# Radio-controlled mecanum car with lifting arm and claw

**Who and why**
- Children from eight up, at home and in school clubs. They want a car that drives in any direction, fetches a cup and sets it down elsewhere. Our present cars only drive.

**Driving**
- About 0.3 m/s on a hard floor; climbs a 10° ramp.
- All wheels keep their hold over carpet edges and joints up to 5 mm high.
- 20 minutes of play per charge, on 3.7 V.

**Handling**
- Payload 100 g.
- Grips standing objects at least 100 mm tall and up to 65 mm across, and sets them on a step 200 mm high.
- Fingertips reach at least 100 mm ahead of the wheels.
- The cup stays within 5° of upright, relative to the car, through the lift.
- Grip and height hold when the power goes off.
- A child will push the claw up or down with 20 N. Nothing may break.

**Size and mass**
- Parked, it fits a shelf box of 520 × 240 × 300 mm.
- Under 2 kg with battery.

**Must work with**
- Our existing 2.4 GHz handset, which is not part of this job.
- Our existing USB charging lead, which ends in an XT30 battery connector.

**Environment and standards**
- Dry indoor use, dust and carpet fluff.
- EN 71-1 and EN IEC 62115; the battery is reached only with a tool, and its fasteners stay with the cover.

**Volume and cost**
- 50,000 a year.
- Works cost aim €32, for a shop price near €100.

**Who makes it**
- We are a toy maker with our own toolroom, moulding, presswork, machining, printing and assembly lines. Regular suppliers cover castings, extrusions, wire and turned parts, rubber, heat treatment, plating, textiles, packaging, motors and electronics.

The designer's answer:

## What the cup and the ramp demand

At the 2 kg limit each wheel carries about 5 N. With payload, a 10° ramp takes 2.1 × 9.81 × sin 10° = 3.6 N. On wheels of 44 mm radius that is 0.039 N m each.

For the arm I allow 0.18 kg for wrist and claw and 0.19 kg for the links. Level, it needs (0.10 + 0.18) × 9.81 × 0.196 + 0.19 × 9.81 × 0.105 = 0.73 N m. A 20 N hand on the claw makes 3.9 N m, so the hand, not the cup, threatens the gears.

## Getting a cup up 200 mm from a 300 mm box

| Choice | Taken | Rejected, and why |
|---|---|---|
| Lift | Parallelogram arm, 196 mm long, pivots 54 mm apart | A vertical slide: it needs at least 200 mm of open guide, which carpet fluff can jam. A single link tips the cup by the whole 84° swing |
| Masts | On the rear cross member | On the front one, the same arm makes the parked car 538 mm long |
| Wheel mounting | Four sprung swing arms | A rigid frame lifts a wheel at a carpet edge, and a mecanum car then drifts |
| Wheel drive | Spur gears, motor across the car | A worm at 40% efficiency and the same ratio gives 0.042 N m, with almost nothing over the ramp's 0.039 |
| Claw drive | Screw and slider | Directly geared fingers have only the motor's friction to hold them without current |

The arm swings from 40.8° below level to 43.6° above, which raises the claw by 196 × (sin 40.8° + sin 43.6°) = 263 mm. At the bottom it rests on the ends of two brace screws; at the top the links meet the rear wrist bar.

With the arm level, payload and claw tip the car forward about the front axle with some 0.4 N m. The remaining 1.2 kg holds it down with about 1.3 N m.

## Wheels that must all touch

Each wheel has nine rollers at 45°, with barrel treads shaped to the wheel's 44 mm radius. Two hub halves trap the roller pins. The inner half grips them, so the rollers stay put while the outer half comes down.

The swing arm is also the gearbox, so no drive joint has to flex. It gives the wheel 9.4 mm of rise. The strut spring is compressed by 8.5 mm at 0.55 N/mm, a preload of 4.7 N. The wheel therefore follows a bump but hardly drops into a dip.

Facing motors leave 13 mm between their caps, and the car is 210 mm wide. The 8 mm axle runs in a plain bearing that reaches into the wheel, so the wheel's centre is only 12.4 mm beyond it.

## One small motor for five drives

Wheels and lift share the 130-size motor, its cap and the gear layout: module 0.5, four stages on two steel pins. This serves the €32 aim, as do plain bearings throughout.

| Axis | Needs | Gives at rated current | At the driver's limit |
|---|---|---|---|
| Wheel, 150:1 | 0.039 N m | 0.070 N m | 0.17 N m |
| Lift, 1,963:1 | 0.73 N m | 0.82 N m | 1.39 N m |
| Each finger | 1.0 N at friction 0.5 | 2.4 N at its weakest angle | 3.9 N |

With three stages the wheel would give 0.022 N m and the lift 0.23 N m; both fail. The wheel's last teeth carry 0.17/0.0105 = 16 N at the limit, about 40 MPa on 2.8 mm of acetal for a moment.

The lift ends in a 12-tooth pinion and a 92-tooth gear of module 0.8, screwed to the lower left link.

Where these two meet, a bare mesh would draw a finger in. A guard on the left mast boxes in the pinion and leaves 38.5 − 37.5 = 1 mm beside the large gear's teeth. The nuts of the left brace and the rear left strut hold it. The gear's ribs face the link: turned outward, they would let a fingertip sink 7.5 mm past the mast's edge and be sheared there, where the plain face leaves 2.5 mm. The rest of the rim stays bare, because the gear comes down between the masts with the arm.

That leaves one trap. With the arm level, the upper left link's edge is 54 − 7 − 37.5 = 9.5 mm clear of the gear's teeth. At the bottom it is 54 × cos 40.8° − 7 = 33.9 mm from the gear's centre: it has passed 3.6 mm over the rim, only 1.5 mm beside it, and can shear a finger. The gear's upper half never meets the pinion, so it can be cut back to give a finger room; the model still has it whole.

## When a child pushes the arm

Without a slipping element, 3.9 N m at the arm puts 51 N on the gearbox's last mesh. On 4.8 mm teeth that is about 76 MPa, more than acetal bears. So two nested split rings of spring steel grip the lift shaft's head. A key in their gap drives them by whichever end it meets, so they slip alike both ways.

I aim at 0.2 N m on the shaft, which is 1.5 N m at the arm. Grease may bring this down to 0.9 N m, still above the 0.73 needed. Two 0.8 mm rings can be spread over the head where one of 1.6 mm would see twice the bending stress.

With the power off, the level arm asks 0.73/1,963 = 0.37 mN m of the motor. Its idle friction is about 0.42 mN m before any gear losses.

## A grip that stays shut

An N20 gear motor turns an M3 screw, which pulls a slider; two rods swing the fingers on parallel links. The thread rises at 3.4°, too shallow to run back. The motor's D shaft carries torque only, because the screw's head bears on the claw body through a PTFE washer.

At full opening the nut runs off on to a plain neck, and a small spring keeps it ready to catch the thread again.

## Materials and processes at 50,000 a year

| Pieces | Material | Process | What it asks of the shape |
|---|---|---|---|
| Cross members, masts, posts, ties, wrist bars | Aluminium 6063-T6 | One extruded section, sawn, drilled, tapped | Screw ports 18 mm apart |
| Arm links | Aluminium 6063-T6 | I-section, sawn and milled | One set-up |
| Rails, braces, wrist plates | Aluminium 5052-H32 | Stamped | Flat, 2 or 2.5 mm |
| Housings, gear guard, hubs, strut bodies, claw mouldings, controller case | ABS | Injection moulded | Draft, walls near 1.8 mm |
| Compound gears, axle gears, clutch gear and shaft, lift gear, spacers | Acetal | Injection moulded | Gates off teeth and thrust faces |
| Motor pinions, lift pinion, strut bushes | PA6 | Injection moulded | Pinions leave the mould endways |
| Rollers; finger pads | PP core with TPE tread; TPE | Overmoulded; moulded | Core longer than tread |
| Clutch rings | Stainless 301 | Flat wire, coiled | Wound tighter than they sit |
| Strut rods; lead screw | C10C; 23MnB4 | Cold headed; screw also rolled and turned | Heads upset from wire |
| Rods, pins, axles; sleeves | C45; stainless 304 | Cut to length | Plain ends, cross holes or threads |

One extrusion die serves five kinds of bar, which also helps the cost. Swing gearboxes and hubs come in two mirrored hands, one for each diagonal pair of corners, and each hand needs its own tools.

## Power, leads and the battery door

One 1,500 mAh 18650 cell feeds a single board with three dual motor drivers. The cell unplugs for the charging lead through an XT30 pair on a loose loop. Its door has two captive M3 screws.

Each motor has a twin lead and a plug at the lid. The claw's lead turns over the lower arm axle's sleeve, so its path is equally long at every arm height.

## Building and mending

Gearboxes, struts, wheels, claw and controller are built aside. Uprights go on the cross members, then the right rail, controller, lift gearbox, gear guard and braces. The swing axles follow, the left rail closes the frame, and the struts are bolted on. Then the arm drops between the masts, and the wheels go on last. One screw frees a wheel; two R-clips free a swing rod.

## Check against the brief

| Target | Verdict |
|---|---|
| 0.3 m/s | To be tested loaded; 0.40 free |
| 10° ramp | Met on torque: 0.039 N m needed, 0.070 rated; the treads' grip is to be tested |
| 5 mm edges | To be tested; 9.4 mm of rise, little drop |
| 20 minutes at 3.7 V | Met: 1.5 Ah / 2.6 A = 35 minutes |
| 100 g | To be tested; motor torque suffices, but clutch slip depends on friction |
| Objects 100 mm tall, 65 mm across | Met: pads at 79 to 91 mm, opening 74 mm |
| 200 mm step | Met on travel: 263 mm; lifting the load is to be tested, as above |
| Reach 100 mm | Met: 131 mm at worst |
| Upright within 5° | To be tested: play in the arm's pivots gives up to 1.2/54, or 1.3°, and the claw's own joints add to it |
| Holds without power | To be tested for the lift; the screw locks itself |
| 20 N push | To be tested |
| Shelf box | Met: 456 × 210 × 253 mm |
| Under 2 kg | Met on estimate: 1.5 to 1.7 kg |
| Handset, charging lead | Radio link to be tested; XT30 connector fits |
| EN 71-1, EN IEC 62115 | Not met: as the arm comes down, the upper left link closes over the large gear's bare rim and can shear a finger. Before release the gear's upper half must be cut back and tried with the arm moving. The guard leaves 1 mm beside the large gear's teeth where they meet the pinion, too little for a finger, but must be tried with the arm moving. The rest of the gear's rim is bare and passes 11 mm below the upper pivot's spacer, which must be tried too. The battery door meets its own rule: its two M3 screws need a screwdriver, and E-clips keep them on it. All else is to be tested |
| €32 | Not costed: pieces, tools and assembly must be priced before release; the shared motor, shared bar section and plain bearings serve it |

The claw cannot pick up anything lying flat on the floor. There are no position sensors: at its ends the lift stops on its current limit or slips its clutch, and the claw closes until its current limit. The plain bearings have no seals against fluff; whether wheels and rollers still turn freely after long use on carpet is to be tested.

design.py (build123d, millimetres) builds the pieces and their assembly, and ends with product, the parts list, where each made piece names the folder of its shop programs. Its other words: bodies: what moves as one, the first standing still; joins: how the copies of a body hold; joints: a tree, each at 0 in the pose drawn; stops: copies that meet at the end of a range; loops: pins that close a linkage; couples: gears, screws, belts and cables; rolls: how it runs on the floor; springs: their two ends; cables: drawn only; order: each copy with the way it comes from, and how far; show: about six seconds of the product at work; along: threaded on before the wire is fixed; yearly: how many are made in a year; spec: the ratings, loads, sizes and flows of such a product; drives: what moves each axis; tools: tool points with their payload. Part 1 of 3:

FILE: design.py
"""Radio-controlled mecanum car with a parallelogram arm and a two-finger claw. The claw points to -x."""

from collections import defaultdict
from functools import cache
from math import acos, asin, atan2, copysign, cos, degrees, hypot, pi, radians, sin, sqrt, tan

from build123d import *


# ---------------------------------------------------------------- sizes

# Mouldings
DRAFT, FINE_DRAFT, WALL, LEAD_IN = 1, 0.6, 1.8, 0.3
PILOT, SCREW_HOLE, BOSS, SPIGOT = 1.55, 2.4, 5, 0.6  # for 2.2 tapping screws; bosses enter their mates by SPIGOT

# Aluminium profile of masts, posts, cross members, ties and wrist bars
BAR_W, BAR_T, BAR_WALL = 26, 10, 1
PORT, PORT_D, PORT_RING, TAP_DEPTH = 9, 3.3, 3, 12  # screw ports at the core size of M4
SLOT_MOUTH, SLOT_W, CELL_END, PORT_SLIT = 3.4, 4.8, 10, 1.4
M4, M4_HOLE, PIVOT_HOLE = 4, 4.5, 4.2

# Frame
DECK, CROSS_X, CROSS_L = 71, 41, 106
MAST_Y, MAST_TOP, POST_TOP, BRACE_Z = 37, 253, 133, 113
RAIL_L, RAIL_H, SHEET = 144, 26, 2
RAIL_CORNER, RAIL_SPARE_X, RAIL_SPARE_Z, RAIL_SPARE_D = (14, 7), 49.5, 49, 3.2
BRACE_W, BRACE_SPACER_D = 12, 9
SWING_X, SWING_Z, SWING_RANGE = 64.5, 65, 11
ROD_D, ROD_CHAMFER, CLIP_HOLE, CLIP_WIRE, CLIP_L, ROD_END = 4, 0.8, 1.2, 0.9, 16, 4
TUBE_D, TUBE_WALL = 7, 1.2

# Wheels
WHEEL_R, WHEEL_X, WHEEL_Y = 44, 112, 83.5
ROLLERS, ROLLER_ORBIT, ROLLER_ANGLE = 9, 35.5, 45
TREAD_L, SEAM, CORE_L, CORE_D, CORE_BORE = 36.4, 0.5, 40.6, 9, 2.25
ROLLER_PIN, PIN_GRIP, PIN_SLIP, PIN_FUNNEL = (2, 45), 1.92, 2.1, (0.8, 1.2)  # the inner hub's seats grip the pins, the outer hub's slip over them
HUB_FACE, HUB_PLATE, DRUM_R, DRUM_WALL = 21.5, 1.8, 25.6, 1.4
LUG_GAP, LUG_T, LUG_R, LUG_Y = 0.3, 3.3, 3.9, 15.7
VALLEY_X, STAR_POINT, RIDGE_END, PETAL_FOOT = 22.7, (34, 10), (36.5, 20.3), 8
RING_R, DISH_R, DISH_DEPTH, SPOKES = 24.5, 20.5, 4, 5
HUB_SCREW_R, HUB_SCREWS = 19.5, 3
WHEEL_PHASE = {1: -1, -1: 25}

# Motor 130 and its seat
MOTOR_D, MOTOR_FLATS, MOTOR_L, MOTOR_END, MOTOR_BOSS, MOTOR_SHAFT_L = 20.1, 15.1, 25, 5, (6.1, 1.6), 9
TERMINAL_X, TERMINAL_L = 6.6, 3
SLEEVE_D, SLEEVE_L, CAP_RIM, CAP_END = 23.6, 14, 17, 30
EAR_R, EAR_D, EAR_L = 14.2, 4.6, 9.5
CAP_D, CAP_NOTCHES, CAP_NOTCH = 24.2, 10, (3.2, 0.8, 6)  # a notch's width, depth and length
VENT_W, VENT_L, VENT_PITCH = 1.6, 9, 22

# Gear trains: four equal stages on two pins; z runs from the motor's face
# All teeth, pins and journals run in PTFE grease.
MODULE, PRESSURE_ANGLE, STAGES = 0.5, 25, 4
WHEEL_TEETH, LIFT_TEETH = (12, 42, 0.1), (10, 40, 0.2)  # pinion, wheel, profile shift
GEAR_Z, GEAR_STEP, GEAR_HUB, GEAR_FACE, GEAR_L, OUTPUT_FACE = 2.1, 3, 0.4, 2.2, 5.9, 2.8
GEAR_PIN, GEAR_BORE, PRESS_BORE, PIN_SEAT, PIN_Z = (2, 16), 2.1, 1.95, 1.97, (1, -0.2)
CASE_T, CASE_WALL, PIMPLE, TIP_ROOM = 16, 1.7, 1.5, 0.5
GEAR_GATE_R = 4.5  # a compound gear's gate lies on its wheel's back, outside hub and pinion

# Swing gearbox
SWING_Y, SWING_TILT, CASE_R, EYE_Z = 36.5, 9, 13.2, 73
SWING_SCREWS = [(-9.6, 10.9), (40, -10.3), (22, 13.6)]
SWING_BEND = -19  # the train bends down at its middle pin, so that a front motor clears the lowered arm at full bump
SWING_EARS, SWING_BOSS, SWING_LUG, NUT_POCKET = 33, 4, 4, (7.2, 2.2)  # the pocket holds an M4 nut
AXLE_D, AXLE_HEX, AXLE_HEX_L, AXLE_PILOT, HUB_WEB = 8, 6, 10, 1.7, 2

# Struts
STRUT_Y, EYE_D, EYE_W, BUSH_D, BUSH_FLANGE = 47, 11, 6, 6, (9, 2)
SEAT_D, SPRING_Z, SPRING_D, SPRING_WIRE, SPRING_COILS, SPRING_FREE = 19, (19, 54.5), 18, 1.2, 7, 44
BARREL_D, BARREL_Z, BARREL_FLOOR, BARREL_BORE, CAP_TOP, CAP_BORE = 11, 31, 4, 7.2, 63, 15.4
PLUNGER_D, PLUNGER_HEAD, PLUNGER_Z, PLUNGER_GRIP = 3, (6.5, 2), 12, 5

# Arm
LIFT_Z, LINK_PITCH, LINK_L, ARM_RISE = 188, 54, 196, 43.6
LINK_H, LINK_T, LINK_GROOVE, TIE_L = 14, 6, (7.8, 1.3), 30  # the groove takes an M4 button head, and keeps an M4 nut from turning
TIES, LINK_HOLES, LINK_SLOTS, LINK_SLOT_W = (91, 150), (30, 48), ((10, 23), (57, 75), (108, 133), (167, 186)), 4.4
AXLE_L, AXLE_THREAD, SPACER_D, PLAY, SAWN_PLAY = 100, 10, 10, 0.2, 0.4
AXLE_SLEEVE_D, AXLE_SLEEVE_WALL, SLEEVE_HOLE = 6, 0.8, 6.2  # the axle's nuts clamp the masts on the sleeve, and the ladder turns on it
BIG_MODULE, BIG_TEETH, BIG_RIBS = 0.8, (12, 92, 0.1), 6
BIG_BACK, BIG_FACE, BIG_RIM, BIG_PEG, PINION_FACE = 1.5, 7, 34, 20, 7.7
GUARD_H, GUARD_FOOT, GUARD_GAP = 10, 2.5, 1  # the guard's foot lies under the nuts of the left brace and the rear left strut

# Lift gearbox
LIFT_R, LIFT_T, LIFT_RIM, LIFT_STEP, LIFT_LOW, LIFT_EARS = 12.7, 18, 14.2, 3, 6.2, 50
LIFT_SCREWS = [(40, 9), (-22, -2)]
LIFT_SLOT_X, LIFT_SLOT_Z, LIFT_SLOT_DEPTH = (5, 23), (5, 8), 0.8
LIFT_SHAFT_D, LIFT_HEX, LIFT_HOLE = 7, 5, 10
LIFT_FACE, LIFT_PIN = 4.8, (2, 18)  # the last mesh takes the clutch's torque, and is wider than the others

# Lift clutch: two nested split rings, driven by a key in their gap, grip the shaft's head. They run in the gearbox's grease and drag
# at an even 0.2 N m, nearly twice what the level arm and its payload ask, so the arm stops where a hand leaves it
CLUTCH_R, CLUTCH_WALL, CLUTCH_Z, CLUTCH_TOP, CLUTCH_HUB = 7.9, 1.2, (12.3, 15.7), 16.4, 4
HEAD_R, HEAD_WALL, RING_GRIP = 6, 1.4, 0.02
RING_T, RING_W, RING_WRAP, RING_PRELOAD, KEY_PLAY = 0.8, 3.2, 320, (25, 28), 2  # the last three in degrees; the inner ring's preload first

# Wrist and claw; x runs back from the finger links' fixed pivots
PLATE_T, PLATE_RIM, PLATE_COLUMN, PLATE_ROW = 2.5, 7, 9, 18
CLAW_REACH, CLAW_DROP, CLAW_ANGLE, CLAW_OPEN = 71.5, 1.5, 23, 30.4
CLAW_H, TAB_T, JAW_L, JAW_W, JAW_CLEAR = 13, 4.4, 47, 12.5, 10.4
JAW_Y, JAW_PITCH, PIVOT_D, PIVOT_PLAY, TAB_R = 22.5, 14.5, 5, 0.25, 5.5
CLAW_ROD_L, SLIDER_Y, SLIDER_W, NUT_T = 30.5, 9.8, 10, 2.4
BODY_X, BODY_SIZE, COVER_END, COVER_SIZE, NECK_SIZE = (14.5, 27.5), (29, 31), 43.5, (32, 34), (21, 19)
CLAW_SCREW, NECK_SCREW_Y, NECK_EXIT = (11.3, 12.2), 5.6, 61
FINGER_L, FINGER_ROOT, PAD_T, PAD_H = 47, 5, 2, 12
PAD_STUDS, STUD_D, STUD_L, STUD_HEAD = (-18, -28), 3, 1.9, (4.2, 1.8)
FINGER_INSIDE, FINGER_OUTSIDE = ((-41, -6), (-24, -2.8), (-FINGER_ROOT, -5.4)), (-1, 17)
FINGER_SCREWS, FINGER_COVER = [(-12, 1.4), (-12, 8.2), (-34.5, 0)], (1.9, 1.4)  # the cover's depth and thickness
BODY_RIB, BODY_SUNK, BODY_PANEL, BODY_RIM, COVER_WALL = 3.5, 0.6, (8, 5.5), 1.5, 2.2
LEAD_D, LEAD_PITCH, LEAD_L, LEAD_PLAIN, LEAD_HEAD = 3, 0.5, 36, 6, (6, 11)
LEAD_NECK, RUN_OFF = (2.3, 4), 29  # with the links swung out so far, the nut leaves the thread and idles on the neck
THRUST_WASHER, GUIDE_D, LEAD_SOCKET, SOCKET_MOUTH, SOCKET_PLAY = (6, 3.2, 0.5), 9.4, 9, (3.4, 1.5), 0.1
N20_SIZE, N20_L, N20_GEARS, N20_BOSS, N20_SHAFT, N20_FLAT, N20_TERMINAL = (12, 10), 24, 9, (4, 0.8), (3, 10), 2.5, 4
BUFFER_D, BUFFER_WIRE, BUFFER_L, BUFFER_FREE, BUFFER_COILS = 6, 0.4, 7.5, 17, 6

# Controller
BOX_SIZE, BOX_Z, BOX_WALL, BOX_EAR, BOX_EAR_Y = (49, 104), (44, 61, 78), 2.1, 3, 21
BOARD_SIZE, BOARD_T, BOARD_TOP, BOARD_SCREW = (43, 98), 1.6, 70, (17, 44)
BUTTON_AT, BUTTON_D, BUTTON_Z, SWITCH_TOP, SWITCH_TRAVEL = (0, -35), 14, (74.5, 83.6), 12, 2.5
BUTTON_FLANGE = (17, 1.2)  # keeps the button captive under the lid
SPEAKER_AT, SPEAKER_SEAT, SPEAKER_PADS = (0, 37), 0.5, ((-5.5, 31), (5.5, 31))
SPEAKER_D, SPEAKER_H, SPEAKER_RIM, SPEAKER_RIM_H, SPEAKER_TRAY, SPEAKER_FLOOR, SPEAKER_CUP, SPEAKER_VENT = 20, 4, 1.6, 0.5, 2, 14.6, 10, 1.6
SOCKETS = {"claw": (-8, -17), "lift": (8, -17), "front left": (-8, -6), "rear left": (8, -6), "front right": (-8, 5), "rear right": (8, 5)}
TOOL_SOCKET_AT, TOOL_RECESS, GRILLE_PITCH = (-16.5, 32), (8.5, 14, 0.8), 3.6
POWER_PADS = [(7.8, -32), (12.8, -32)]  # plus and minus of the cell's lead, at the far end from the speaker
SWITCH_PINS = [(x, y) for y in (-2.5, 2.5) for x in (-2.54, 0, 2.54)]
XH, PH = (7.4, 5.75, 7, 2.5, 2, 0.525), (9.9, 4.5, 6, 2, 4, 0.55)  # JST sockets: length, width, height, pitch, pins, and the pins' offset from the middle
XT30, XT30_NOSE, XT30_PITCH, XT30_CUP = (10.2, 5.2, 14), (8.8, 3.8, 6), 5, (2.6, 3)  # the mated pair without its solder cups
CELL_D, CELL_L, BAY_SIZE, BAY_WALL = 18.6, 69, (32, 75), 1.5  # a protected 18650, and beside it a channel for its plug and a loop of lead
DOOR_T, DOOR_SCREW_Y, DOOR_SCREW, DOOR_PLAIN, DOOR_INSERT, CLIP_RECESS = 1.6, 42.4, (3, 10), 6.2, (4, 4), (6.6, 4.8)  # captive M3 screws in brass inserts
E_CLIP = (2.3, 6, 0.6)  # DIN 6799: groove, outside, thickness
WIRE_D, POWER_WIRE_D, WIRE_TURN = 1.2, 1.6, 8

# Drives: the 130 motor's free speed, N m an ampere, idle and rated current; a mesh's efficiency; and the resistors that set each driver's current limit
MOTOR_RPM, MOTOR_CONSTANT, MOTOR_IDLE, MOTOR_AMPS, MESH = 13000, 0.0025, 0.167, 0.45, 0.9
SENSE_VOLTS, SENSE_OHMS = 0.2, {"wheel": 0.232, "lift": 0.309, "claw": 0.51}


def polar(r, angle, about=(0, 0)):
    return about[0] + r * cos(radians(angle)), about[1] + r * sin(radians(angle))


def turned(point, angle):
    return polar(hypot(*point), degrees(atan2(point[1], point[0])) + angle)


def centres(teeth, module=MODULE):
    return module * (teeth[0] + teeth[1]) / 2


def slider_x(angle):
    """Where the slider's pins stand when the finger links are swung out by angle."""
    x, y = polar(JAW_L / 2, 180 - angle, (0, JAW_Y))
    return x + sqrt(CLAW_ROD_L**2 - (y - SLIDER_Y) ** 2)


# Sizes that follow from these
ARM_STOP = (2 * CROSS_X - PORT, LIFT_Z - BRACE_Z)  # the lower links land on the ends of the posts' brace screws
ARM_DROOP = degrees(atan2(ARM_STOP[1], ARM_STOP[0]) - asin((LINK_H + M4) / 2 / hypot(*ARM_STOP)))
SWING_PIVOT = turned((WHEEL_X - SWING_X, SWING_Z - WHEEL_R), -SWING_TILT)
SWING_EYE = turned((0, EYE_Z - WHEEL_R), -SWING_TILT)
LUG_TOP = STRUT_Y - EYE_W / 2 - BUSH_FLANGE[1] - SWING_Y
AXLE_SHOULDER = WHEEL_Y - SWING_Y - HUB_WEB - AXLE_HEX_L
OUTPUT_Z = GEAR_Z + (STAGES - 1) * GEAR_STEP
PIN_TOP, LIFT_PIN_TOP = (PIN_Z[0] + pin[1] + 0.4 for pin in (GEAR_PIN, LIFT_PIN))
LIFT_TEETH_TOP, HEAD_ROOF = OUTPUT_Z + LIFT_FACE, CLUTCH_TOP - HEAD_WALL
RING_SEATS = (HEAD_R, HEAD_R + RING_T - RING_GRIP)
STRUT_RUN = (WHEEL_X - CROSS_X - PORT, BRACE_Z - EYE_Z)
STRUT_L = hypot(*STRUT_RUN)
STRUT_SHUT = Vector(SWING_X - CROSS_X - PORT, SWING_Z - BRACE_Z) + Vector(turned((WHEEL_X - SWING_X, EYE_Z - SWING_Z), SWING_RANGE))
STRUT_STROKE, STRUT_SWING = STRUT_L - STRUT_SHUT.length, degrees(atan2(STRUT_RUN[1], STRUT_RUN[0]) + atan2(STRUT_SHUT.Y, STRUT_SHUT.X))
BUSH_L = BUSH_FLANGE[1] + EYE_W + 0.3
MAST_FACE = MAST_Y + BAR_T / 2
LADDER_Y = TIE_L / 2 + LINK_T
AXLE_SLEEVE_L = 2 * MAST_Y - BAR_T
SPACER_L = AXLE_SLEEVE_L / 2 - LADDER_Y - SAWN_PLAY
LUG_H = LIFT_T - LIFT_RIM
PINION_Z = LIFT_Z - centres(BIG_TEETH, BIG_MODULE)
PINION_SEAT = LIFT_T + BAR_T + 0.6
PINION_L = MAST_FACE + LIFT_T - LADDER_Y - BIG_BACK + 0.5 - PINION_SEAT
WRIST_X, WRIST_Z = polar(LINK_L, 180 + ARM_DROOP, (CROSS_X, LIFT_Z))
WRIST_W = 2 * (LADDER_Y + SAWN_PLAY)
LIFT_RANGE = ARM_DROOP + ARM_RISE
NECK_END = CLAW_REACH - BAR_T / 2
CLAW_AT = (WRIST_X - 3 * PLATE_COLUMN - CLAW_REACH, 0, WRIST_Z + LINK_PITCH / 2 - CLAW_DROP)
CLAW_SHUT = degrees(acos((JAW_Y + FINGER_INSIDE[0][1] - PAD_T) / JAW_L)) - 90
JAW_GAP = TAB_T / 2 + PLAY
LEAD_X = BODY_X[0] + CASE_WALL + THRUST_WASHER[2]
LEAD_NECK_Z = LEAD_X - slider_x(RUN_OFF) - NUT_T / 2
N20_X = LEAD_X + LEAD_HEAD[1] + THRUST_WASHER[2] + N20_BOSS[1] + PLAY
CELL_AT = ((CELL_D + 0.8 - BAY_SIZE[0]) / 2, BAY_SIZE[1] / 2 - 0.4 - CELL_L)
CHANNEL_X = sum(x for x, _ in POWER_PADS) / 2
SWING_ROD_CLIP, WRIST_PIN_CLIP = (face + (CLIP_HOLE + PLAY) / 2 for face in (CROSS_L / 2 + SHEET, WRIST_W / 2 + PLATE_T))
TUBE_L = 2 * (SWING_Y - SWING_BOSS) - SAWN_PLAY
BOARD_HOLES = [(sx * BOARD_SCREW[0], sy * BOARD_SCREW[1]) for sx in (-1, 1) for sy in (-1, 1)]
BOX_EARS = [(sx * (CROSS_X - PORT), sy * BOX_EAR_Y) for sx in (-1, 1) for sy in (-1, 1)]
DOOR_SCREWS = [(0, side * DOOR_SCREW_Y) for side in (-1, 1)]
BODY_PANELS = [(sy * (BODY_PANEL[0] + 1.4) / 2, sz * (CLAW_H + BODY_SIZE[1] - 2) / 4) for sy in (-1, 1) for sz in (-1, 1)]
CLAW_SCREWS = [(sy * CLAW_SCREW[0], sz * CLAW_SCREW[1]) for sy in (-1, 1) for sz in (-1, 1)]
HUB_BOSSES = [polar(HUB_SCREW_R, k * 360 / HUB_SCREWS) for k in range(HUB_SCREWS)]
CUT, LOW = Mode.SUBTRACT, (Align.CENTER, Align.CENTER, Align.MIN)

# ---------------------------------------------------------------- sketches and features that many pieces share


def inset(sketch, amount):
    with BuildSketch() as smaller:
        add(sketch)
        offset(amount=-amount, kind=Kind.INTERSECTION)
    return smaller.sketch


def taper(sketch, z0, z1, mode=Mode.ADD, draft=DRAFT, plane=Plane.XY):
    """Extrudes a sketch from z0 to z1 over the plane; it narrows toward z1 by the draft, or widens if that is negative."""
    if draft < 0:
        sketch, z0, z1, draft = inset(sketch, abs(z1 - z0) * tan(radians(draft))), z1, z0, -draft
    with BuildPart(mode=Mode.PRIVATE) as feature:
        extrude(sketch, abs(z1 - z0), dir=(0, 0, 1), taper=draft)
        if z1 < z0:
            mirror(about=Plane.XY, mode=Mode.REPLACE)
    add(plane.offset(z0).location * feature.part, mode=mode)


def circles(points, d):
    with BuildSketch() as sketch:
        with Locations(*points):
            Circle(d / 2)
    return sketch.sketch


def boss(points, d, z0, z1, mode=Mode.ADD, draft=FINE_DRAFT, plane=Plane.XY):
    taper(circles(points, d), z0, z1, mode, draft, plane)


def bore(points, d, z0, z1, draft=0, plane=Plane.XY):
    boss(points, d, z0, z1, CUT, draft, plane)


def lead_in(points, d, z, toward, plane=Plane.XY):
    """Chamfers the mouth at z of holes that run toward another height."""
    bore(points, d + 2 * LEAD_IN, z, z + copysign(LEAD_IN + 0.1, toward - z), 45, plane)


def cored(points, d, mouth, end, plane=Plane.XY):
    """Holes that a mould's pins leave: d at their end, drafted, with a lead-in."""
    wide = d + 2 * abs(end - mouth) * tan(radians(FINE_DRAFT))
    bore(points, wide, mouth, end, FINE_DRAFT, plane)
    lead_in(points, wide, mouth, end, plane)


def pin_seat(points, d, mouth, end):
    """Straight holes that grip or guide a pin, with a lead-in."""
    bore(points, d, mouth, end)
    lead_in(points, d, mouth, end)


def rectangles(points, length, width, radius=0, angle=0):
    with BuildSketch() as sketch:
        with Locations(*points):
            RectangleRounded(length, width, radius, rotation=angle) if radius else Rectangle(length, width, rotation=angle)
    return sketch.sketch


def polygon(points):
    with BuildSketch() as sketch:
        with BuildLine():
            Polyline(*points, close=True)
        make_face()
    return sketch.sketch


def hexagon(across_flats):
    return polygon([polar(across_flats / sqrt(3), 60 * k) for k in range(6)])


def tangent(a, b):
    """The direction in which the outer tangent from circle a to circle b, each (x, y, radius), touches them."""
    return degrees(atan2(b[1] - a[1], b[0] - a[0]) - acos((a[2] - b[2]) / hypot(b[0] - a[0], b[1] - a[1])))


def belt(rings, inset=0):
    """The outline drawn taut round circles (x, y, radius), listed anticlockwise."""
    rings = [(x, y, r - inset) for x, y, r in rings]
    with BuildSketch() as sketch:
        with BuildLine():
            for before, ring, after in zip(rings[-1:] + rings, rings, rings[1:] + rings):
                start, end = tangent(before, ring), tangent(ring, after)
                CenterArc(ring[:2], ring[2], start, (end - start) % 360)
                Line(polar(ring[2], end, ring), polar(after[2], end, after))
        make_face()
    return sketch.sketch


def turn(profile, mode=Mode.ADD):
    """Revolves a profile of (radius, z) about z."""
    revolve(Plane.XZ.location * polygon(profile).face(), Axis.Z, mode=mode)


def tip_radius(teeth, small, module=MODULE):
    return module * (teeth[0] / 2 + 0.9 + teeth[2] if small else teeth[1] / 2 + 0.95 - teeth[2])


def gear(teeth, small, module=MODULE):
    """Involute outline of a pair's pinion (small) or wheel, with fully rounded roots, a tooth on +x and 0.1 of backlash in the pair."""
    count, shift, thinning = (teeth[0], teeth[2], 0.06) if small else (teeth[1], -teeth[2], 0.04)
    pitch, pressure = module * count / 2, radians(PRESSURE_ANGLE)
    base, root, tip = pitch * cos(pressure), pitch - module * (1.25 - shift), tip_radius(teeth, small, module)
    involute = lambda angle: tan(angle) - angle
    half = lambda r: degrees((pi / 2 + 2 * shift * tan(pressure) - thinning / module) / count + involute(pressure) - involute(acos(min(1, base / r))))
    foot = max(base, root + 0.25 * module)
    with BuildLine(mode=Mode.PRIVATE) as tooth:
        for side in (-1, 1):
            ThreePointArc(*[polar(r, side * half(r)) for r in (foot, (foot + tip) / 2, tip)])
        Line(polar(tip, -half(tip)), polar(tip, half(tip)))
        ThreePointArc(polar(foot, half(foot)), polar(root, 180 / count), polar(foot, 360 / count - half(foot)))
    with BuildSketch() as sketch:
        make_face([Rot(0, 0, 360 * k / count) * edge for k in range(count) for edge in tooth.edges()])
    return sketch.sketch


def mirrored(part, about=Plane.YZ):
    with BuildPart() as other:
        add(part)
        mirror(about=about, mode=Mode.REPLACE)
    return other.part


O = [(0, 0)]

# ---------------------------------------------------------------- frame


@cache
def bar_section():
    """26 x 10 profile with a T-slot toward +y, two cells and two screw ports that open into them."""
    inner, cell_from = BAR_T - 2 * BAR_WALL, SLOT_W / 2 + BAR_WALL
    with BuildSketch() as cell:
        with Locations(((cell_from + CELL_END) / 2, 0)):
            Rectangle(CELL_END - cell_from, inner)
        with Locations((PORT, 0)):
            Circle(PORT_RING, mode=CUT)
        fillet(cell.vertices(), 0.4)
        mirror(about=Plane.YZ)
    with BuildSketch() as section:
        RectangleRounded(BAR_W, BAR_T, 0.8)
        RectangleRounded(SLOT_W, inner, 0.5, mode=CUT)
        with Locations((0, BAR_T / 2)):
            Rectangle(SLOT_MOUTH, BAR_T / 2, mode=CUT)
        add(cell.sketch, mode=CUT)
        with Locations(*PORTS):
            Circle(PORT_D / 2, mode=CUT)
        with Locations(*[(x - copysign(PORT_RING / 2 + 0.5, x), y) for x, y in PORTS]):
            Rectangle(PORT_RING, PORT_SLIT, mode=CUT)
    return section.sketch


PORTS = [(-PORT, 0), (PORT, 0)]
# Each length of profile: its length, whether both ends are tapped, and its cross holes (across, along, diameter).
# Bolts in line with the ports clamp through the solid edge ribs; their holes graze the cells.
BARS = {
    "cross member": (CROSS_L, True, [(x, CROSS_L / 2 + side * MAST_Y, M4_HOLE) for x in (-PORT, PORT) for side in (-1, 1)] + [(PORT, CROSS_L / 2 + side * BOX_EAR_Y, M4_HOLE) for side in (-1, 1)]),
    "mast": (MAST_TOP - DECK, False, [(x, BRACE_Z - DECK, PIVOT_HOLE) for x in (-PORT, PORT)] + [(0, PINION_Z - DECK, LIFT_HOLE), (0, LIFT_Z - DECK, PIVOT_HOLE), (0, LIFT_Z + LINK_PITCH - DECK, PIVOT_HOLE)]),
    "post": (POST_TOP - DECK, False, [(x, BRACE_Z - DECK, PIVOT_HOLE) for x in (-PORT, PORT)]),
    "tie": (TIE_L, True, []),
    "wrist bar": (WRIST_W, True, [(0, WRIST_W / 2 + side * NECK_SCREW_Y, 3.2) for side in (-1, 1)]),
}


def bar(kind):
    length, both_ends, holes = BARS[kind]
    with BuildPart() as piece:
        extrude(bar_section(), length)
        bore(PORTS, M4, 0, TAP_DEPTH)
        if both_ends:
            bore(PORTS, M4, length, length - TAP_DEPTH)
        for x, z, d in holes:
            bore([(x, z)], d, -BAR_T, BAR_T, plane=Plane.XZ)
    return piece.part


def make_cross_member():
    return bar("cross member")


def make_mast():
    return bar("mast")


def make_post():
    return bar("post")


def make_ladder_tie():
    return bar("tie")


def make_wrist_bar():
    return bar("wrist bar")


# Stamped plates: outline (x, y, corner radius) and holes (x, y, diameter)
RAIL_OUTLINE = [(-RAIL_L / 2, 0, 2), (-RAIL_L / 2, RAIL_CORNER[1] - RAIL_H, 2), (RAIL_CORNER[0] - RAIL_L / 2, -RAIL_H, 2)]
RAIL_OUTLINE += [(-x, y, r) for x, y, r in RAIL_OUTLINE[::-1]]
RAIL_SCREWS = [side * CROSS_X + port for side in (-1, 1) for port in (-PORT, PORT)]
RAIL_HOLES = [(x, -BAR_T / 2, M4_HOLE) for x in RAIL_SCREWS] + [(side * SWING_X, SWING_Z - DECK, PIVOT_HOLE) for side in (-1, 1)] + [(side * RAIL_SPARE_X, RAIL_SPARE_Z - DECK, RAIL_SPARE_D) for side in (-1, 0, 1)]
BRACE_OUTLINE = [(sx * (CROSS_X - PORT + BRACE_W / 2), sy * BRACE_W / 2, BRACE_W / 2 - 0.5) for sx, sy in ((-1, -1), (1, -1), (1, 1), (-1, 1))]
BRACE_HOLES = [(side * (CROSS_X - PORT), 0, M4_HOLE) for side in (-1, 1)]
PLATE_OUTLINE = [(x, y, 4) for x, y in ((-3 * PLATE_COLUMN - PLATE_RIM, -PLATE_RIM), (PLATE_RIM, -PLATE_RIM), (PLATE_RIM, LINK_PITCH + PLATE_RIM), (-3 * PLATE_COLUMN - PLATE_RIM, LINK_PITCH + PLATE_RIM))]
PLATE_HOLES = [(-column * PLATE_COLUMN, row * PLATE_ROW, PIVOT_HOLE) for column in range(4) for row in range(4)]


def plate(outline, holes, thickness):
    with BuildPart() as piece:
        with BuildSketch() as blank:
            Polygon(*[corner[:2] for corner in outline], align=None)
            fillet(blank.vertices(), outline[0][2])
            for x, y, d in holes:
                with Locations((x, y)):
                    Circle(d / 2, mode=CUT)
        extrude(amount=thickness)
    return piece.part


def make_side_rail():
    return plate(RAIL_OUTLINE, RAIL_HOLES, SHEET)


def make_brace():
    return plate(BRACE_OUTLINE, BRACE_HOLES, SHEET)


def make_wrist_plate():
    return plate(PLATE_OUTLINE, PLATE_HOLES, PLATE_T)


def rod(length, clip_at=None):
    with BuildPart() as piece:
        Cylinder(ROD_D / 2, length)
        chamfer(piece.edges().filter_by(GeomType.CIRCLE), ROD_CHAMFER)
        if clip_at:
            bore([(0, -clip_at), (0, clip_at)], CLIP_HOLE, -ROD_D, ROD_D, plane=Plane.YZ)
    return piece.part


def make_swing_rod():
    return rod(2 * (SWING_ROD_CLIP + ROD_END), SWING_ROD_CLIP)


def make_wrist_pin():
    return rod(2 * (WRIST_PIN_CLIP + ROD_END), WRIST_PIN_CLIP)


def make_mast_axle():
    return rod(AXLE_L)  # M4 at both ends


def tube(d, wall, length):
    with BuildPart() as piece:
        Cylinder(d / 2, length, align=LOW)
        Cylinder(d / 2 - wall, length, align=LOW, mode=CUT)
    return piece.part


def make_pivot_tube():
    return tube(TUBE_D, TUBE_WALL, TUBE_L)


def make_axle_sleeve():
    return tube(AXLE_SLEEVE_D, AXLE_SLEEVE_WALL, AXLE_SLEEVE_L)


def spacer(d, hole, length):
    with BuildPart() as piece:
        boss(O, d, 0, length)
        cored(O, hole, 0, length)
    return piece.part


def make_brace_spacer():
    """As thick as the lift gearbox's lug, which takes its place on the left mast."""
    return spacer(BRACE_SPACER_D, PIVOT_HOLE, LUG_H)


# ---------------------------------------------------------------- mecanum wheels: axle along z, the outer face toward +z


def make_roller_core():
    with BuildPart() as core:
        Cylinder(CORE_D / 2, CORE_L)
        fillet(core.edges().filter_by(GeomType.CIRCLE), 1)
        Cylinder(CORE_BORE / 2, CORE_L, mode=CUT)
        for end in (-CORE_L / 2, CORE_L / 2):
            lead_in(O, CORE_BORE, end, 0)
    return core.part


def make_roller_tread():
    """A barrel whose outline, set at 45 degrees, lies on the wheel's circle."""
    crown, lean = WHEEL_R - ROLLER_ORBIT, sin(radians(ROLLER_ANGLE))
    radius = lambda z: crown - (z * lean) ** 2 / (2 * WHEEL_R - crown)
    with BuildPart() as tread:
        with BuildSketch(Plane.XZ):
            with BuildLine():
                ThreePointArc(*[(radius(z), z) for z in (-TREAD_L / 2, 0, TREAD_L / 2)])
                Polyline((radius(TREAD_L / 2), TREAD_L / 2), (CORE_D / 2, TREAD_L / 2), (CORE_D / 2, -TREAD_L / 2), (radius(TREAD_L / 2), -TREAD_L / 2))
            make_face()
            Polygon((crown - SEAM, 0), (crown + SEAM, -SEAM * 1.2), (crown + SEAM, SEAM * 1.2), align=None, mode=CUT)
        revolve(axis=Axis.Z)
    return tread.part


@cache
def hub_outline():
    """Nine saw teeth, each rounded about a roller's pin."""
    pitch, lug = 360 / ROLLERS, (ROLLER_ORBIT, LUG_Y, LUG_R)
    start, end = tangent((*STAR_POINT, 0), lug), tangent(lug, (*turned(STAR_POINT, pitch), 0))
    with BuildSketch() as sketch:
        with BuildLine():
            for k in range(ROLLERS):
                arc = CenterArc(turned(lug[:2], k * pitch), LUG_R, start + k * pitch, (end - start) % 360)
                Line(turned(STAR_POINT, k * pitch), arc @ 0)
                Line(arc @ 1, turned(STAR_POINT, (k + 1) * pitch))
        make_face()
    return sketch.sketch


@cache
def hub_star(seat):
    """The flat star with its petals: a lug square to each roller, and a facet from it to the next point."""
    pitch, lug_face = 360 / ROLLERS, CORE_L / 2 + LUG_GAP
    lug_back = (lug_face + LUG_T) * sqrt(2)
    on_lug = lambda x, y: Vector(x, y, lug_back - y)
    valley, point = on_lug(VALLEY_X, lug_back - HUB_FACE), Vector(*turned(STAR_POINT, pitch), HUB_FACE)
    ridge = valley + (on_lug(*RIDGE_END) - valley) * 1.6
    lug = [on_lug(VALLEY_X - 1, STAR_POINT[1]), on_lug(ridge.X, STAR_POINT[1]), ridge, valley, on_lug(VALLEY_X - 1, valley.Y)]
    facet = [valley, ridge, valley + (point - valley) * 1.1]
    pin, tip = ROLLER_PIN[0] / 2 + 0.05, ROLLER_PIN[1] / 2 + PLAY
    notch = [turned(corner, ROLLER_ANGLE) for corner in ((lug_face - 2, pin), (tip, pin), (tip, -pin))]
    (flare, deep), mouth = PIN_FUNNEL, Vector(ROLLER_ORBIT, *turned((lug_face, -0.7), ROLLER_ANGLE))
    funnel = [mouth + (side * x, 0, z) for side in (-1, 1) for x, z in ((seat / 2 + flare, -1), (seat / 2 + flare, 0), (seat / 2, deep))[::side]]
    with BuildPart() as petal:
        extrude(Face(Wire.make_polygon(lug)), LUG_T * sqrt(2), dir=(0, 0, -1))
        extrude(Face(Wire.make_polygon(facet)), HUB_PLATE + 0.4, dir=(0, 0, -1))
        # the pin's seat opens toward the other half through a funnel
        taper(polygon(notch + [(notch[2][0], PETAL_FOOT), (notch[0][0], PETAL_FOOT)]), ROLLER_ORBIT - seat / 2, ROLLER_ORBIT + seat / 2, CUT, 0, Plane.YZ)
        extrude(Face(Wire.make_polygon(funnel)), (notch[2][0] + flare / 2 - mouth.Y) * sqrt(2), dir=(0, 1, -1), mode=CUT)
    with BuildPart() as star:
        corners = [turned(corner, k * pitch) for k in range(ROLLERS) for corner in (STAR_POINT, (valley.X, valley.Y))]
        taper(polygon(corners), HUB_FACE - HUB_PLATE, HUB_FACE, draft=0)
        with PolarLocations(0, ROLLERS):
            add(petal.part)
        taper(hub_outline(), PETAL_FOOT, HUB_FACE, Mode.INTERSECT)
        bore(O, 2 * (DRUM_R - 1), 0, HUB_FACE)
    return star.part


@cache
def make_outer_hub_a():
    floor, slope, under = HUB_FACE - DISH_DEPTH, HUB_FACE * tan(radians(FINE_DRAFT)), HUB_FACE - HUB_PLATE
    with BuildPart() as hub:
        add(hub_star(PIN_SLIP))
        # drum, grooved ring, dish and the boss round the axle's screw
        turn([(DRUM_R - slope, 0), (DRUM_R, HUB_FACE), (RING_R + 0.5, HUB_FACE), (RING_R, HUB_FACE - 0.8), (RING_R - 0.5, HUB_FACE), (DISH_R + 1.5, HUB_FACE), (DISH_R + 1, HUB_FACE - 0.8),
              (3, HUB_FACE - 0.8), (3.1, floor - WALL), (DISH_R - 0.8, floor - WALL), (DISH_R + 1.4, under), (DRUM_R - DRUM_WALL - slope, under), (DRUM_R - DRUM_WALL, 0)])
        boss(HUB_BOSSES, BOSS + 0.1, under, -SPIGOT)
        turn([(DISH_R + 0.5, HUB_FACE), (DISH_R - 2, floor), (5, floor), (4.6, floor + 2.5), (0, floor + 2.5), (0, HUB_FACE)], CUT)
        cored(HUB_BOSSES, PILOT, -SPIGOT, floor - 6)
        for k in range(SPOKES):
            middle = 360 * k / SPOKES
            window = [polar(r, middle + 180 / SPOKES + angle) for r, angle in ((6.8, -15), (16.5, -18), (17.4, 0), (16.5, 18), (6.8, 15))]
            taper(polygon(window), floor - WALL, floor, CUT, 0)
            spoke = [(4, -1.1), (DISH_R - 0.2, -4.4), (DISH_R + 0.1, -2.6), (10, -0.6), (10, 0.6), (DISH_R + 0.1, 2.6), (DISH_R - 0.2, 4.4), (4, 1.1)]
            taper(polygon([turned(corner, middle) for corner in spoke]), floor - 0.5, floor + 2, draft=0)
    return hub.part


@cache
def make_inner_hub_a():
    slope, shoulder, nave = HUB_FACE * tan(radians(FINE_DRAFT)), HUB_WEB + AXLE_HEX_L, AXLE_HEX / 2 + 2.5
    with BuildPart() as hub:
        add(hub_star(PIN_GRIP))
        # drum, web and nave, which is short so that the axle's bearing reaches into the wheel
        turn([(DRUM_R - slope, 0), (DRUM_R, HUB_FACE), (DRUM_R - DRUM_WALL, HUB_FACE), (DRUM_R - DRUM_WALL - slope, HUB_PLATE), (nave, HUB_PLATE), (nave - slope / 2, shoulder), (1.4, shoulder), (1.4, 0)])
        for k in range(HUB_SCREWS):
            angle = (k + 0.5) * 360 / HUB_SCREWS
            taper(rectangles([polar((DRUM_R + 3.5) / 2, angle)], DRUM_R - 5.5, 1.3, angle=angle), HUB_PLATE, shoulder - 2, draft=FINE_DRAFT)
        taper(hexagon(AXLE_HEX + 0.1), HUB_WEB, shoulder, CUT, -FINE_DRAFT)
        pin_seat(HUB_BOSSES, BOSS - 0.2, 0, SPIGOT)
        bore(HUB_BOSSES, SCREW_HOLE, 0, HUB_PLATE)
        lead_in(O, AXLE_HEX + 0.6, shoulder, 0)
    return hub.part


def make_outer_hub_b():
    return mirrored(make_outer_hub_a())


def make_inner_hub_b():
    return mirrored(make_inner_hub_a())


# ---------------------------------------------------------------- gearboxes: the output turns about z, the motor lies along +x and at -z


def ears(at, angle):
    return [polar(EAR_R, angle + half, at) for half in (0, 180)]


def motor_seat(at, angle):
    """The sleeve that cradles a 130 motor by its flats, with two posts for the cap."""
    boss([at], SLEEVE_D, 0, -SLEEVE_L, draft=DRAFT)
    boss(ears(at, angle), EAR_D + 0.2, 0, -CAP_RIM)
    taper(rectangles([at], 2 * EAR_R, 1.8, angle=angle), 0, 1 - SLEEVE_L, draft=FINE_DRAFT)
    bore([at], MOTOR_D + 0.1, 0, -SLEEVE_L, -FINE_DRAFT)
    ribs = [Vector(at) + Vector(turned((side * (MOTOR_FLATS / 2 + 1.45), across), angle)) for side in (-1, 1) for across in (-3, 3)]
    taper(rectangles(ribs, 2.9, 1.3, angle=angle), 0, 4 - SLEEVE_L, draft=FINE_DRAFT)
    pin_seat([at], MOTOR_BOSS[0] + 0.1, 0, WALL)
    cored(ears(at, angle), PILOT, -CAP_RIM, 12 - CAP_RIM)


def pin_seats(middle):
    """The two gear pins are pushed in to the floor; the gearbox's other half and the output then trap them."""
    pin_seat(O, PIN_SEAT, GEAR_Z + GEAR_STEP - 0.1, PIN_Z[0])
    pin_seat([middle], PIN_SEAT, GEAR_Z - 0.1, PIN_Z[1])


def gate_room(at, floor):
    """A shallow recess under a compound gear, in which the stub of its gate goes round."""
    bore([at], 2 * (GEAR_GATE_R + 1), floor - PLAY, floor)


def tip_room(middle, teeth, floor):
    """Cuts the output pin's boss back from the first wheel, which turns beside it."""
    room = circles(O, 5) & circles([middle], 2 * (tip_radius(teeth, False) + TIP_ROOM))
    taper(room, floor, GEAR_Z + GEAR_STEP, CUT, 0)


def make_motor_cap():
    floor, (notch_d, notch_depth, notch_l) = MOTOR_L + TERMINAL_L + 0.3, CAP_NOTCH
    with BuildPart() as cap:
        boss(O, CAP_D, -CAP_RIM, -CAP_END)
        bore([polar((CAP_D + notch_d) / 2 - notch_depth, k * 360 / CAP_NOTCHES) for k in range(CAP_NOTCHES)], notch_d, notch_l - CAP_END, -CAP_END, -FINE_DRAFT)
        taper(belt([(*ear, EAR_D / 2 + 0.1) for ear in ears((0, 0), 90)]), -CAP_RIM, -CAP_RIM - EAR_L, draft=FINE_DRAFT)
        bore(O, MOTOR_D + 0.4, -CAP_RIM, -floor, FINE_DRAFT)
        taper(rectangles([(x, side * 8) for x in (-3.5, 3.5) for side in (-1, 1)], 1.3, 3.8), -floor, -MOTOR_L, draft=FINE_DRAFT)  # ribs on the motor's back
        bore(O, 9, -floor, -CAP_END)
        bore([(-TERMINAL_X, 0), (TERMINAL_X, 0)], 2.4, -floor, -CAP_END)
        cored(ears((0, 0), 90), SCREW_HOLE, -CAP_RIM, -CAP_RIM - EAR_L)
        lead_in(O, MOTOR_D + 0.4, -CAP_RIM, -CAP_END)
    return cap.part


def motor_pinion(teeth):
    with BuildPart() as pinion:
        taper(gear(teeth, True), GEAR_Z, GEAR_Z + 4.5, draft=0)
        pin_seat(O, PRESS_BORE, GEAR_Z, GEAR_Z + 4.5)
    return pinion.part


def compound_gear(teeth, length=GEAR_L):
    with BuildPart() as piece:
        boss(O, 4, 0, GEAR_HUB, draft=0)
        taper(gear(teeth, False), GEAR_HUB, GEAR_HUB + GEAR_FACE, draft=0)
        taper(gear(teeth, True), GEAR_HUB + GEAR_FACE, length, draft=0)
        pin_seat(O, GEAR_BORE, 0, length)
    return piece.part


def make_wheel_motor_pinion():
    return motor_pinion(WHEEL_TEETH)


def make_lift_motor_pinion():
    return motor_pinion(LIFT_TEETH)


def make_wheel_compound_gear():
    return compound_gear(WHEEL_TEETH)


def make_lift_compound_gear():
    return compound_gear(LIFT_TEETH)


def make_lift_final_gear():
    """Its long pinion drives the clutch's gear, and is shrouded at its foot"""
    with BuildPart() as piece:
        add(compound_gear(LIFT_TEETH, GEAR_STEP + LIFT_FACE))
        boss(O, 2 * tip_radius(LIFT_TEETH, True) + PLAY, GEAR_HUB + GEAR_FACE, GEAR_STEP - PLAY, draft=0)
        bore(O, GEAR_BORE, GEAR_HUB, GEAR_STEP)
    return piece.part


def make_axle_gear():
    top = OUTPUT_Z + OUTPUT_FACE
    with BuildPart() as axle:
        taper(gear(WHEEL_TEETH, False), OUTPUT_Z, top, draft=0)
        boss(O, AXLE_D, top, AXLE_SHOULDER)
        taper(hexagon(AXLE_HEX + 0.1), AXLE_SHOULDER + AXLE_HEX_L, AXLE_SHOULDER, draft=-FINE_DRAFT + 0.05)
        chamfer(axle.faces().sort_by(Axis.Z)[-1].edges(), LEAD_IN)
        pin_seat(O, GEAR_BORE, OUTPUT_Z, PIN_TOP)
        bore(O, AXLE_PILOT - 0.1, PIN_TOP, PIN_TOP + 8, FINE_DRAFT)
        cored(O, AXLE_PILOT, AXLE_SHOULDER + AXLE_HEX_L, PIN_TOP + 10)
    return axle.part


SWING_MID = (centres(WHEEL_TEETH), 0)
SWING_MOTOR = polar(centres(WHEEL_TEETH), SWING_BEND, SWING_MID)
SWING_OUTLINE = [(-0.8, -0.8, CASE_R - 0.8), (*SWING_MOTOR, SLEEVE_D / 2 + 0.4), (*SWING_SCREWS[1], 3.6), (*SWING_PIVOT, 5.5), (*SWING_SCREWS[0], 3.6)]


@cache
def make_swing_case_a():
    floor = CASE_T - CASE_WALL
    with BuildPart() as case:
        taper(belt(SWING_OUTLINE), WALL, CASE_T)
        fillet(case.faces().sort_by(Axis.Z)[-1].edges(), 0.8)
        taper(belt(SWING_OUTLINE, CASE_WALL), WALL, floor, CUT)
        boss(SWING_SCREWS, BOSS, floor, WALL - SPIGOT)
        boss([SWING_PIVOT], 8.8, floor, WALL)
        boss([SWING_PIVOT], 8, CASE_T, CROSS_L / 2 - SWING_Y - PLAY, draft=0)
        boss(O, AXLE_D + 4, CASE_T, AXLE_SHOULDER - 0.4)
        boss(O, AXLE_D + 3, floor, floor - 0.2, draft=0)
        boss([SWING_MID], 4.4, floor - 0.2, CASE_T + PIMPLE, draft=0)
        bore(O, AXLE_D + 0.2, floor - 0.2, AXLE_SHOULDER, FINE_DRAFT)
        lead_in(O, AXLE_D + 0.2, floor - 0.2, CASE_T)
        pin_seat([SWING_MID], GEAR_PIN[0] + 0.05, floor - 0.2, CASE_T + 0.2)
        cored([SWING_PIVOT], PIVOT_HOLE, WALL, CROSS_L / 2 - SWING_Y - PLAY)
        cored(SWING_SCREWS, PILOT, WALL - SPIGOT, floor - 2)
    return case.part


@cache
def make_swing_plate_a():
    with BuildPart() as piece:
        taper(belt(SWING_OUTLINE), WALL, 0)
        taper(belt([(-3.5, 12.5, 1.5), (14, 13.5, 1.5), (*SWING_EYE, EYE_D / 2)]), WALL, WALL - SWING_LUG)
        boss([SWING_EYE], BUSH_FLANGE[0], WALL, LUG_TOP)
        boss([SWING_PIVOT], 8, 0, -SWING_BOSS)
        gate_room(SWING_MID, WALL)
        boss([SWING_MID], 4.4, GEAR_Z - 0.1, -PIMPLE, draft=0)
        boss(O, 4.2, WALL, GEAR_Z + GEAR_STEP - 0.1)
        motor_seat(SWING_MOTOR, SWING_EARS)
        for k in (-1, 0, 1):
            angle = SWING_EARS + 90 + k * VENT_PITCH
            taper(rectangles([SWING_MOTOR], SLEEVE_D + 1, VENT_W, angle=angle), VENT_L - SLEEVE_L, -SLEEVE_L, CUT, -FINE_DRAFT)
        pin_seats(SWING_MID)
        cored([SWING_PIVOT], PIVOT_HOLE, -SWING_BOSS, WALL)
        cored([SWING_EYE], PIVOT_HOLE, LUG_TOP, WALL - SWING_LUG)
        taper(Pos(*SWING_EYE) * hexagon(NUT_POCKET[0]), WALL - SWING_LUG, WALL - SWING_LUG + NUT_POCKET[1], CUT, 0)
        bore(SWING_SCREWS, BOSS - 0.15, WALL - SPIGOT, WALL)
        bore(SWING_SCREWS, SCREW_HOLE, 0, WALL)
    return piece.part


def make_swing_case_b():
    return mirrored(make_swing_case_a())


def make_swing_plate_b():
    return mirrored(make_swing_plate_a())


LIFT_MID, LIFT_MOTOR = (centres(LIFT_TEETH), 0), (2 * centres(LIFT_TEETH), 0)
LIFT_LUGS = [(LIFT_Z - PINION_Z, 0), (BRACE_Z - PINION_Z, -PORT)]
# The cover's steps, each an outline and the height of its top
LIFT_STEPS = [
    ([(*LIFT_MID, LIFT_R), (*ears(LIFT_MOTOR, LIFT_EARS)[1], 2.9), (*LIFT_MOTOR, LIFT_R), (*ears(LIFT_MOTOR, LIFT_EARS)[0], 2.9)], 0),
    ([(0, 0, LIFT_R), (LIFT_MID[0], 0, LIFT_R - 0.5)], LIFT_STEP),
    ([(*LIFT_SCREWS[1], 4.3), (-3, 0, 9)], LIFT_LOW),
    ([(33, 7, 4.3), (*LIFT_SCREWS[0], 4.3)], LIFT_LOW),
]


def lift_slot():
    """All that lies in front of the floor of the long recess in the cover's front wall."""
    strip = rectangles([(sum(LIFT_SLOT_X) / 2, -3 * LIFT_R)], LIFT_SLOT_X[1] - LIFT_SLOT_X[0], 4.5 * LIFT_R)
    return strip - [belt(outline, LIFT_SLOT_DEPTH) for outline, _ in LIFT_STEPS[:2]]


def make_lift_cover():
    with BuildPart() as cover:
        for outline, top in LIFT_STEPS:
            taper(belt(outline), LIFT_RIM, top)
        for outline, top in LIFT_STEPS:
            taper(belt(outline, CASE_WALL), LIFT_RIM, top + WALL, CUT)
        gate_room(LIFT_MID, WALL)
        gate_room((0, 0), LIFT_STEP + WALL)
        boss([LIFT_MID], 4.4, GEAR_Z - 0.1, -PIMPLE, draft=0)
        boss(O, 4.4, GEAR_Z + GEAR_STEP - 0.1, -0.2, draft=0)
        tip_room(LIFT_MID, LIFT_TEETH, WALL)
        taper(lift_slot(), *LIFT_SLOT_Z, CUT, 0)
        motor_seat(LIFT_MOTOR, LIFT_EARS)
        pin_seats(LIFT_MID)
        bore(LIFT_SCREWS, SCREW_HOLE, LIFT_LOW, LIFT_LOW + WALL)
    return cover.part


def make_lift_base():
    back, well, floor = LIFT_T - SHEET, tip_radius(LIFT_TEETH, True) + TIP_ROOM, CLUTCH_TOP + PLAY
    with BuildPart() as base:
        for outline in [step[0] for step in LIFT_STEPS] + [[(*LIFT_LUGS[0], 5), (30, 0, 8)], [(*LIFT_LUGS[1], 5), (*LIFT_SCREWS[1], 4)]]:
            taper(belt(outline), LIFT_RIM, back)
        boss(O, 2 * (LIFT_R - PLAY), back, LIFT_T)  # pads on the mast, with wells for the last mesh
        boss([LIFT_MID], 2 * (well + WALL), back, LIFT_T)
        boss(LIFT_LUGS, BRACE_SPACER_D, back, LIFT_T)
        boss(O, LIFT_HOLE - 0.1, LIFT_T, PINION_SEAT - 0.3)
        boss(LIFT_SCREWS, EAR_D + 0.2, LIFT_RIM, LIFT_LOW + WALL)
        bore(O, 2 * (LIFT_R - WALL), LIFT_RIM, floor)
        bore([LIFT_MID], 2 * well, LIFT_RIM, floor)
        boss([LIFT_MID], 4, floor, LIFT_TEETH_TOP + 0.1, draft=0)
        bore(O, LIFT_SHAFT_D + 0.2, CLUTCH_TOP, PINION_SEAT, FINE_DRAFT)
        lead_in(O, LIFT_SHAFT_D + 0.2, floor, PINION_SEAT)
        pin_seat([LIFT_MID], LIFT_PIN[0] + 0.05, LIFT_TEETH_TOP + 0.1, LIFT_T)  # the mast closes this seat
        cored(LIFT_LUGS, M4_HOLE, LIFT_T, LIFT_RIM)
        cored(LIFT_SCREWS, PILOT, LIFT_LOW + WALL, back - 1)
    return base.part


def sector(inner, outer, angle):
    """Part of a ring, which leaves the rest open about +x."""
    with BuildSketch() as sketch:
        with BuildLine():
            arcs = [CenterArc((0, 0), r, 180 - angle / 2, angle) for r in (inner, outer)]
            for end in (0, 1):
                Line(arcs[0] @ end, arcs[1] @ end)
        make_face()
    return sketch.sketch


def make_clutch_gear():
    """The lift's last wheel, with a pocket round the clutch's rings, the key that drives them, and a hub that keeps it square on its pin"""
    with BuildPart() as piece:
        taper(gear(LIFT_TEETH, False), OUTPUT_Z, LIFT_TEETH_TOP, draft=0)
        cored(O, 2 * CLUTCH_R, LIFT_TEETH_TOP, CLUTCH_Z[0])
        boss(O, CLUTCH_HUB, CLUTCH_Z[0], HEAD_ROOF - PLAY, draft=0)
        taper(Rot(0, 0, 180) * sector(HEAD_R + PLAY, CLUTCH_R + CLUTCH_WALL / 2, 360 - RING_WRAP - KEY_PLAY), CLUTCH_Z[0], CLUTCH_Z[1] - 0.5, draft=0)
        pin_seat(O, GEAR_BORE, OUTPUT_Z, HEAD_ROOF)
    return piece.part

def split_ring(seat):
    """As it sits on a seat of that radius; it is stress-relieved after coiling"""
    with BuildPart() as ring:
        taper(sector(seat, seat + RING_T, RING_WRAP), -RING_W / 2, RING_W / 2, draft=0)
    return ring.part


def make_inner_clutch_spring():
    return split_ring(RING_SEATS[0])


def make_clutch_spring():
    return split_ring(RING_SEATS[1])


def make_clutch_shaft():
    """Its head is solid round the gear's hub, and has a flange; the rings are spread over it up to the flange"""
    low, flange, end, rim = CLUTCH_Z[0] + 0.1, CLUTCH_Z[1], PINION_SEAT + PINION_L - 2, RING_SEATS[1] + RING_T
    with BuildPart() as shaft:
        turn([(0, low), (HEAD_R - LEAD_IN, low), (HEAD_R + RING_GRIP, low + LEAD_IN), (HEAD_R + RING_GRIP, flange), (rim, flange), (rim, CLUTCH_TOP - 0.1), (0, CLUTCH_TOP - 0.1)])
        bore(O, CLUTCH_HUB + 2 * PLAY, low, HEAD_ROOF)
        boss(O, LIFT_SHAFT_D + 2.5, CLUTCH_TOP - 0.1, CLUTCH_TOP, draft=0)
        boss(O, LIFT_SHAFT_D, CLUTCH_TOP, PINION_SEAT)
        taper(hexagon(LIFT_HEX), end, PINION_SEAT, draft=-FINE_DRAFT + 0.05)
        chamfer(shaft.faces().sort_by(Axis.Z)[-1].edges(), LEAD_IN)
        pin_seat(O, GEAR_BORE, HEAD_ROOF, LIFT_PIN_TOP)
        cored(O, AXLE_PILOT, end, LIFT_PIN_TOP + 2)
    return shaft.part


def make_lift_pinion():
    end = PINION_SEAT + PINION_L
    with BuildPart() as pinion:
        boss(O, 8, end - PINION_FACE, PINION_SEAT)
        taper(gear(BIG_TEETH, True, BIG_MODULE), end - PINION_FACE, end, draft=0)
        taper(hexagon(LIFT_HEX), end - 2, PINION_SEAT, CUT, -FINE_DRAFT)
        bore(O, 2.8, PINION_SEAT, end)
    return pinion.part


def make_lift_gear():
    """z = 0 lies on the lower link, which runs along +x."""
    front = BIG_BACK + BIG_FACE
    web = front - 2  # the web lies toward the mast, so that no finger gets between a rib and the mast's edge
    screw = [(LINK_HOLES[0], 0)]
    with BuildPart() as piece:
        taper(gear(BIG_TEETH, False, BIG_MODULE), BIG_BACK, front, draft=0)
        bore(O, 2 * BIG_RIM, BIG_BACK, web, DRAFT)
        for k in range(BIG_RIBS):
            angle = k * 360 / BIG_RIBS + 30
            taper(rectangles([polar(BIG_RIM / 2 + 2, angle)], BIG_RIM - 3, 1.4, angle=angle), web, BIG_BACK + 2, draft=0)
        boss(O, SPACER_D, web, SPACER_L)
        boss(O + screw, SPACER_D, web, 0)
        bore(screw, 8.4, front, front - 1)
        boss([(BIG_PEG, 0)], 7, web, BIG_BACK)
        boss([(BIG_PEG, 0)], LINK_SLOT_W - 0.1, BIG_BACK, -3)  # keys the gear to the link's slot
        bore([(BIG_PEG, 0)], 1.8, front, -1.8, FINE_DRAFT)
        cored(O, SLEEVE_HOLE, SPACER_L, 0)
        cored(screw, PIVOT_HOLE, front - 1, 0)
    return piece.part


def make_gear_guard():
    """It lies on the left mast and boxes in the lift pinion, which turns about z; y is up."""
    with BuildPart() as guard:
        taper(rectangles([(0, -1)], BAR_W, 18, 1.5), 0, GUARD_H, draft=FINE_DRAFT)
        taper(rectangles([(0, -23.5)], BAR_W - 1, 35, 3), 0, GUARD_FOOT, draft=0)
        taper(rectangles([(0, 0.4)], BAR_W - 2 * WALL, 17.2), 0, GUARD_H - WALL, CUT, FINE_DRAFT)
        for y, small in ((centres(BIG_TEETH, BIG_MODULE), False), (0, True)):
            bore([(0, y)], 2 * (tip_radius(BIG_TEETH, small, BIG_MODULE) + GUARD_GAP), 0, GUARD_H)
        bore([(x, BRACE_Z - PINION_Z) for x in (-PORT, PORT)], M4_HOLE, 0, GUARD_FOOT)
    return guard.part


# ---------------------------------------------------------------- struts: z runs from the lower eye to the upper one


def strut_eye(z, root):
    """A drafted tongue from height root, rounded about a cross hole at height z."""
    way = 1 if z > root else -1
    taper(rectangles(O, EYE_D + 2, EYE_W - 0.2 + 2 * (abs(z - root) - EYE_D / 2) * tan(radians(FINE_DRAFT))), root, z + way * EYE_D, draft=FINE_DRAFT)
    taper(belt([(0, z, EYE_D / 2), (0, root, EYE_D / 2 + 0.3)]), -EYE_W, EYE_W, Mode.INTERSECT, 0, Plane.XZ)
    bore([(0, z)], BUSH_D + 0.2, -EYE_W, EYE_W, plane=Plane.XZ)


def make_strut_foot():
    seat, stop = SPRING_Z[0], BARREL_Z - STRUT_STROKE
    with BuildPart() as foot:
        strut_eye(0, seat - 2)
        turn([(0, seat - 2.2), (SEAT_D / 2, seat - 2.2), (SEAT_D / 2, seat), (SPRING_D / 2 - SPRING_WIRE - 0.2, seat), (SPRING_D / 2 - SPRING_WIRE - 0.4, seat + 1.5), (4, seat + 1.5), (3.9, stop), (0, stop)])
        cored(O, PLUNGER_D + 0.02, stop, PLUNGER_Z + PLUNGER_GRIP)
        bore(O, PLUNGER_D - 0.05, PLUNGER_Z, stop)
        bore(O, PLUNGER_D - 0.8, PLUNGER_Z, BUSH_D / 2 + 2, FINE_DRAFT)
    return foot.part


def make_strut_barrel():
    seat, floor, top = SPRING_Z[1], BARREL_Z + BARREL_FLOOR, CAP_TOP - 2
    with BuildPart() as barrel:
        turn([(PLUNGER_D / 2 + 0.1, BARREL_Z), (BARREL_D / 2 - 0.3, BARREL_Z), (BARREL_D / 2, seat - 1.5), (SPRING_D / 2 - SPRING_WIRE - 0.4, seat - 1.5), (SPRING_D / 2 - SPRING_WIRE - 0.2, seat), (SEAT_D / 2, seat), (SEAT_D / 2, seat + 2),
              (CAP_BORE / 2 - 0.05, seat + 2), (CAP_BORE / 2 - 0.09, top - 1.9), (CAP_BORE / 2 - 0.5, top - 1.5), (CAP_BORE / 2 - 1.5, top - 1.5), (CAP_BORE / 2 - 1.6, seat + 1), (BARREL_BORE / 2 + 0.3, seat + 1), (BARREL_BORE / 2, floor), (PLUNGER_D / 2 + 0.1, floor)])
    return barrel.part
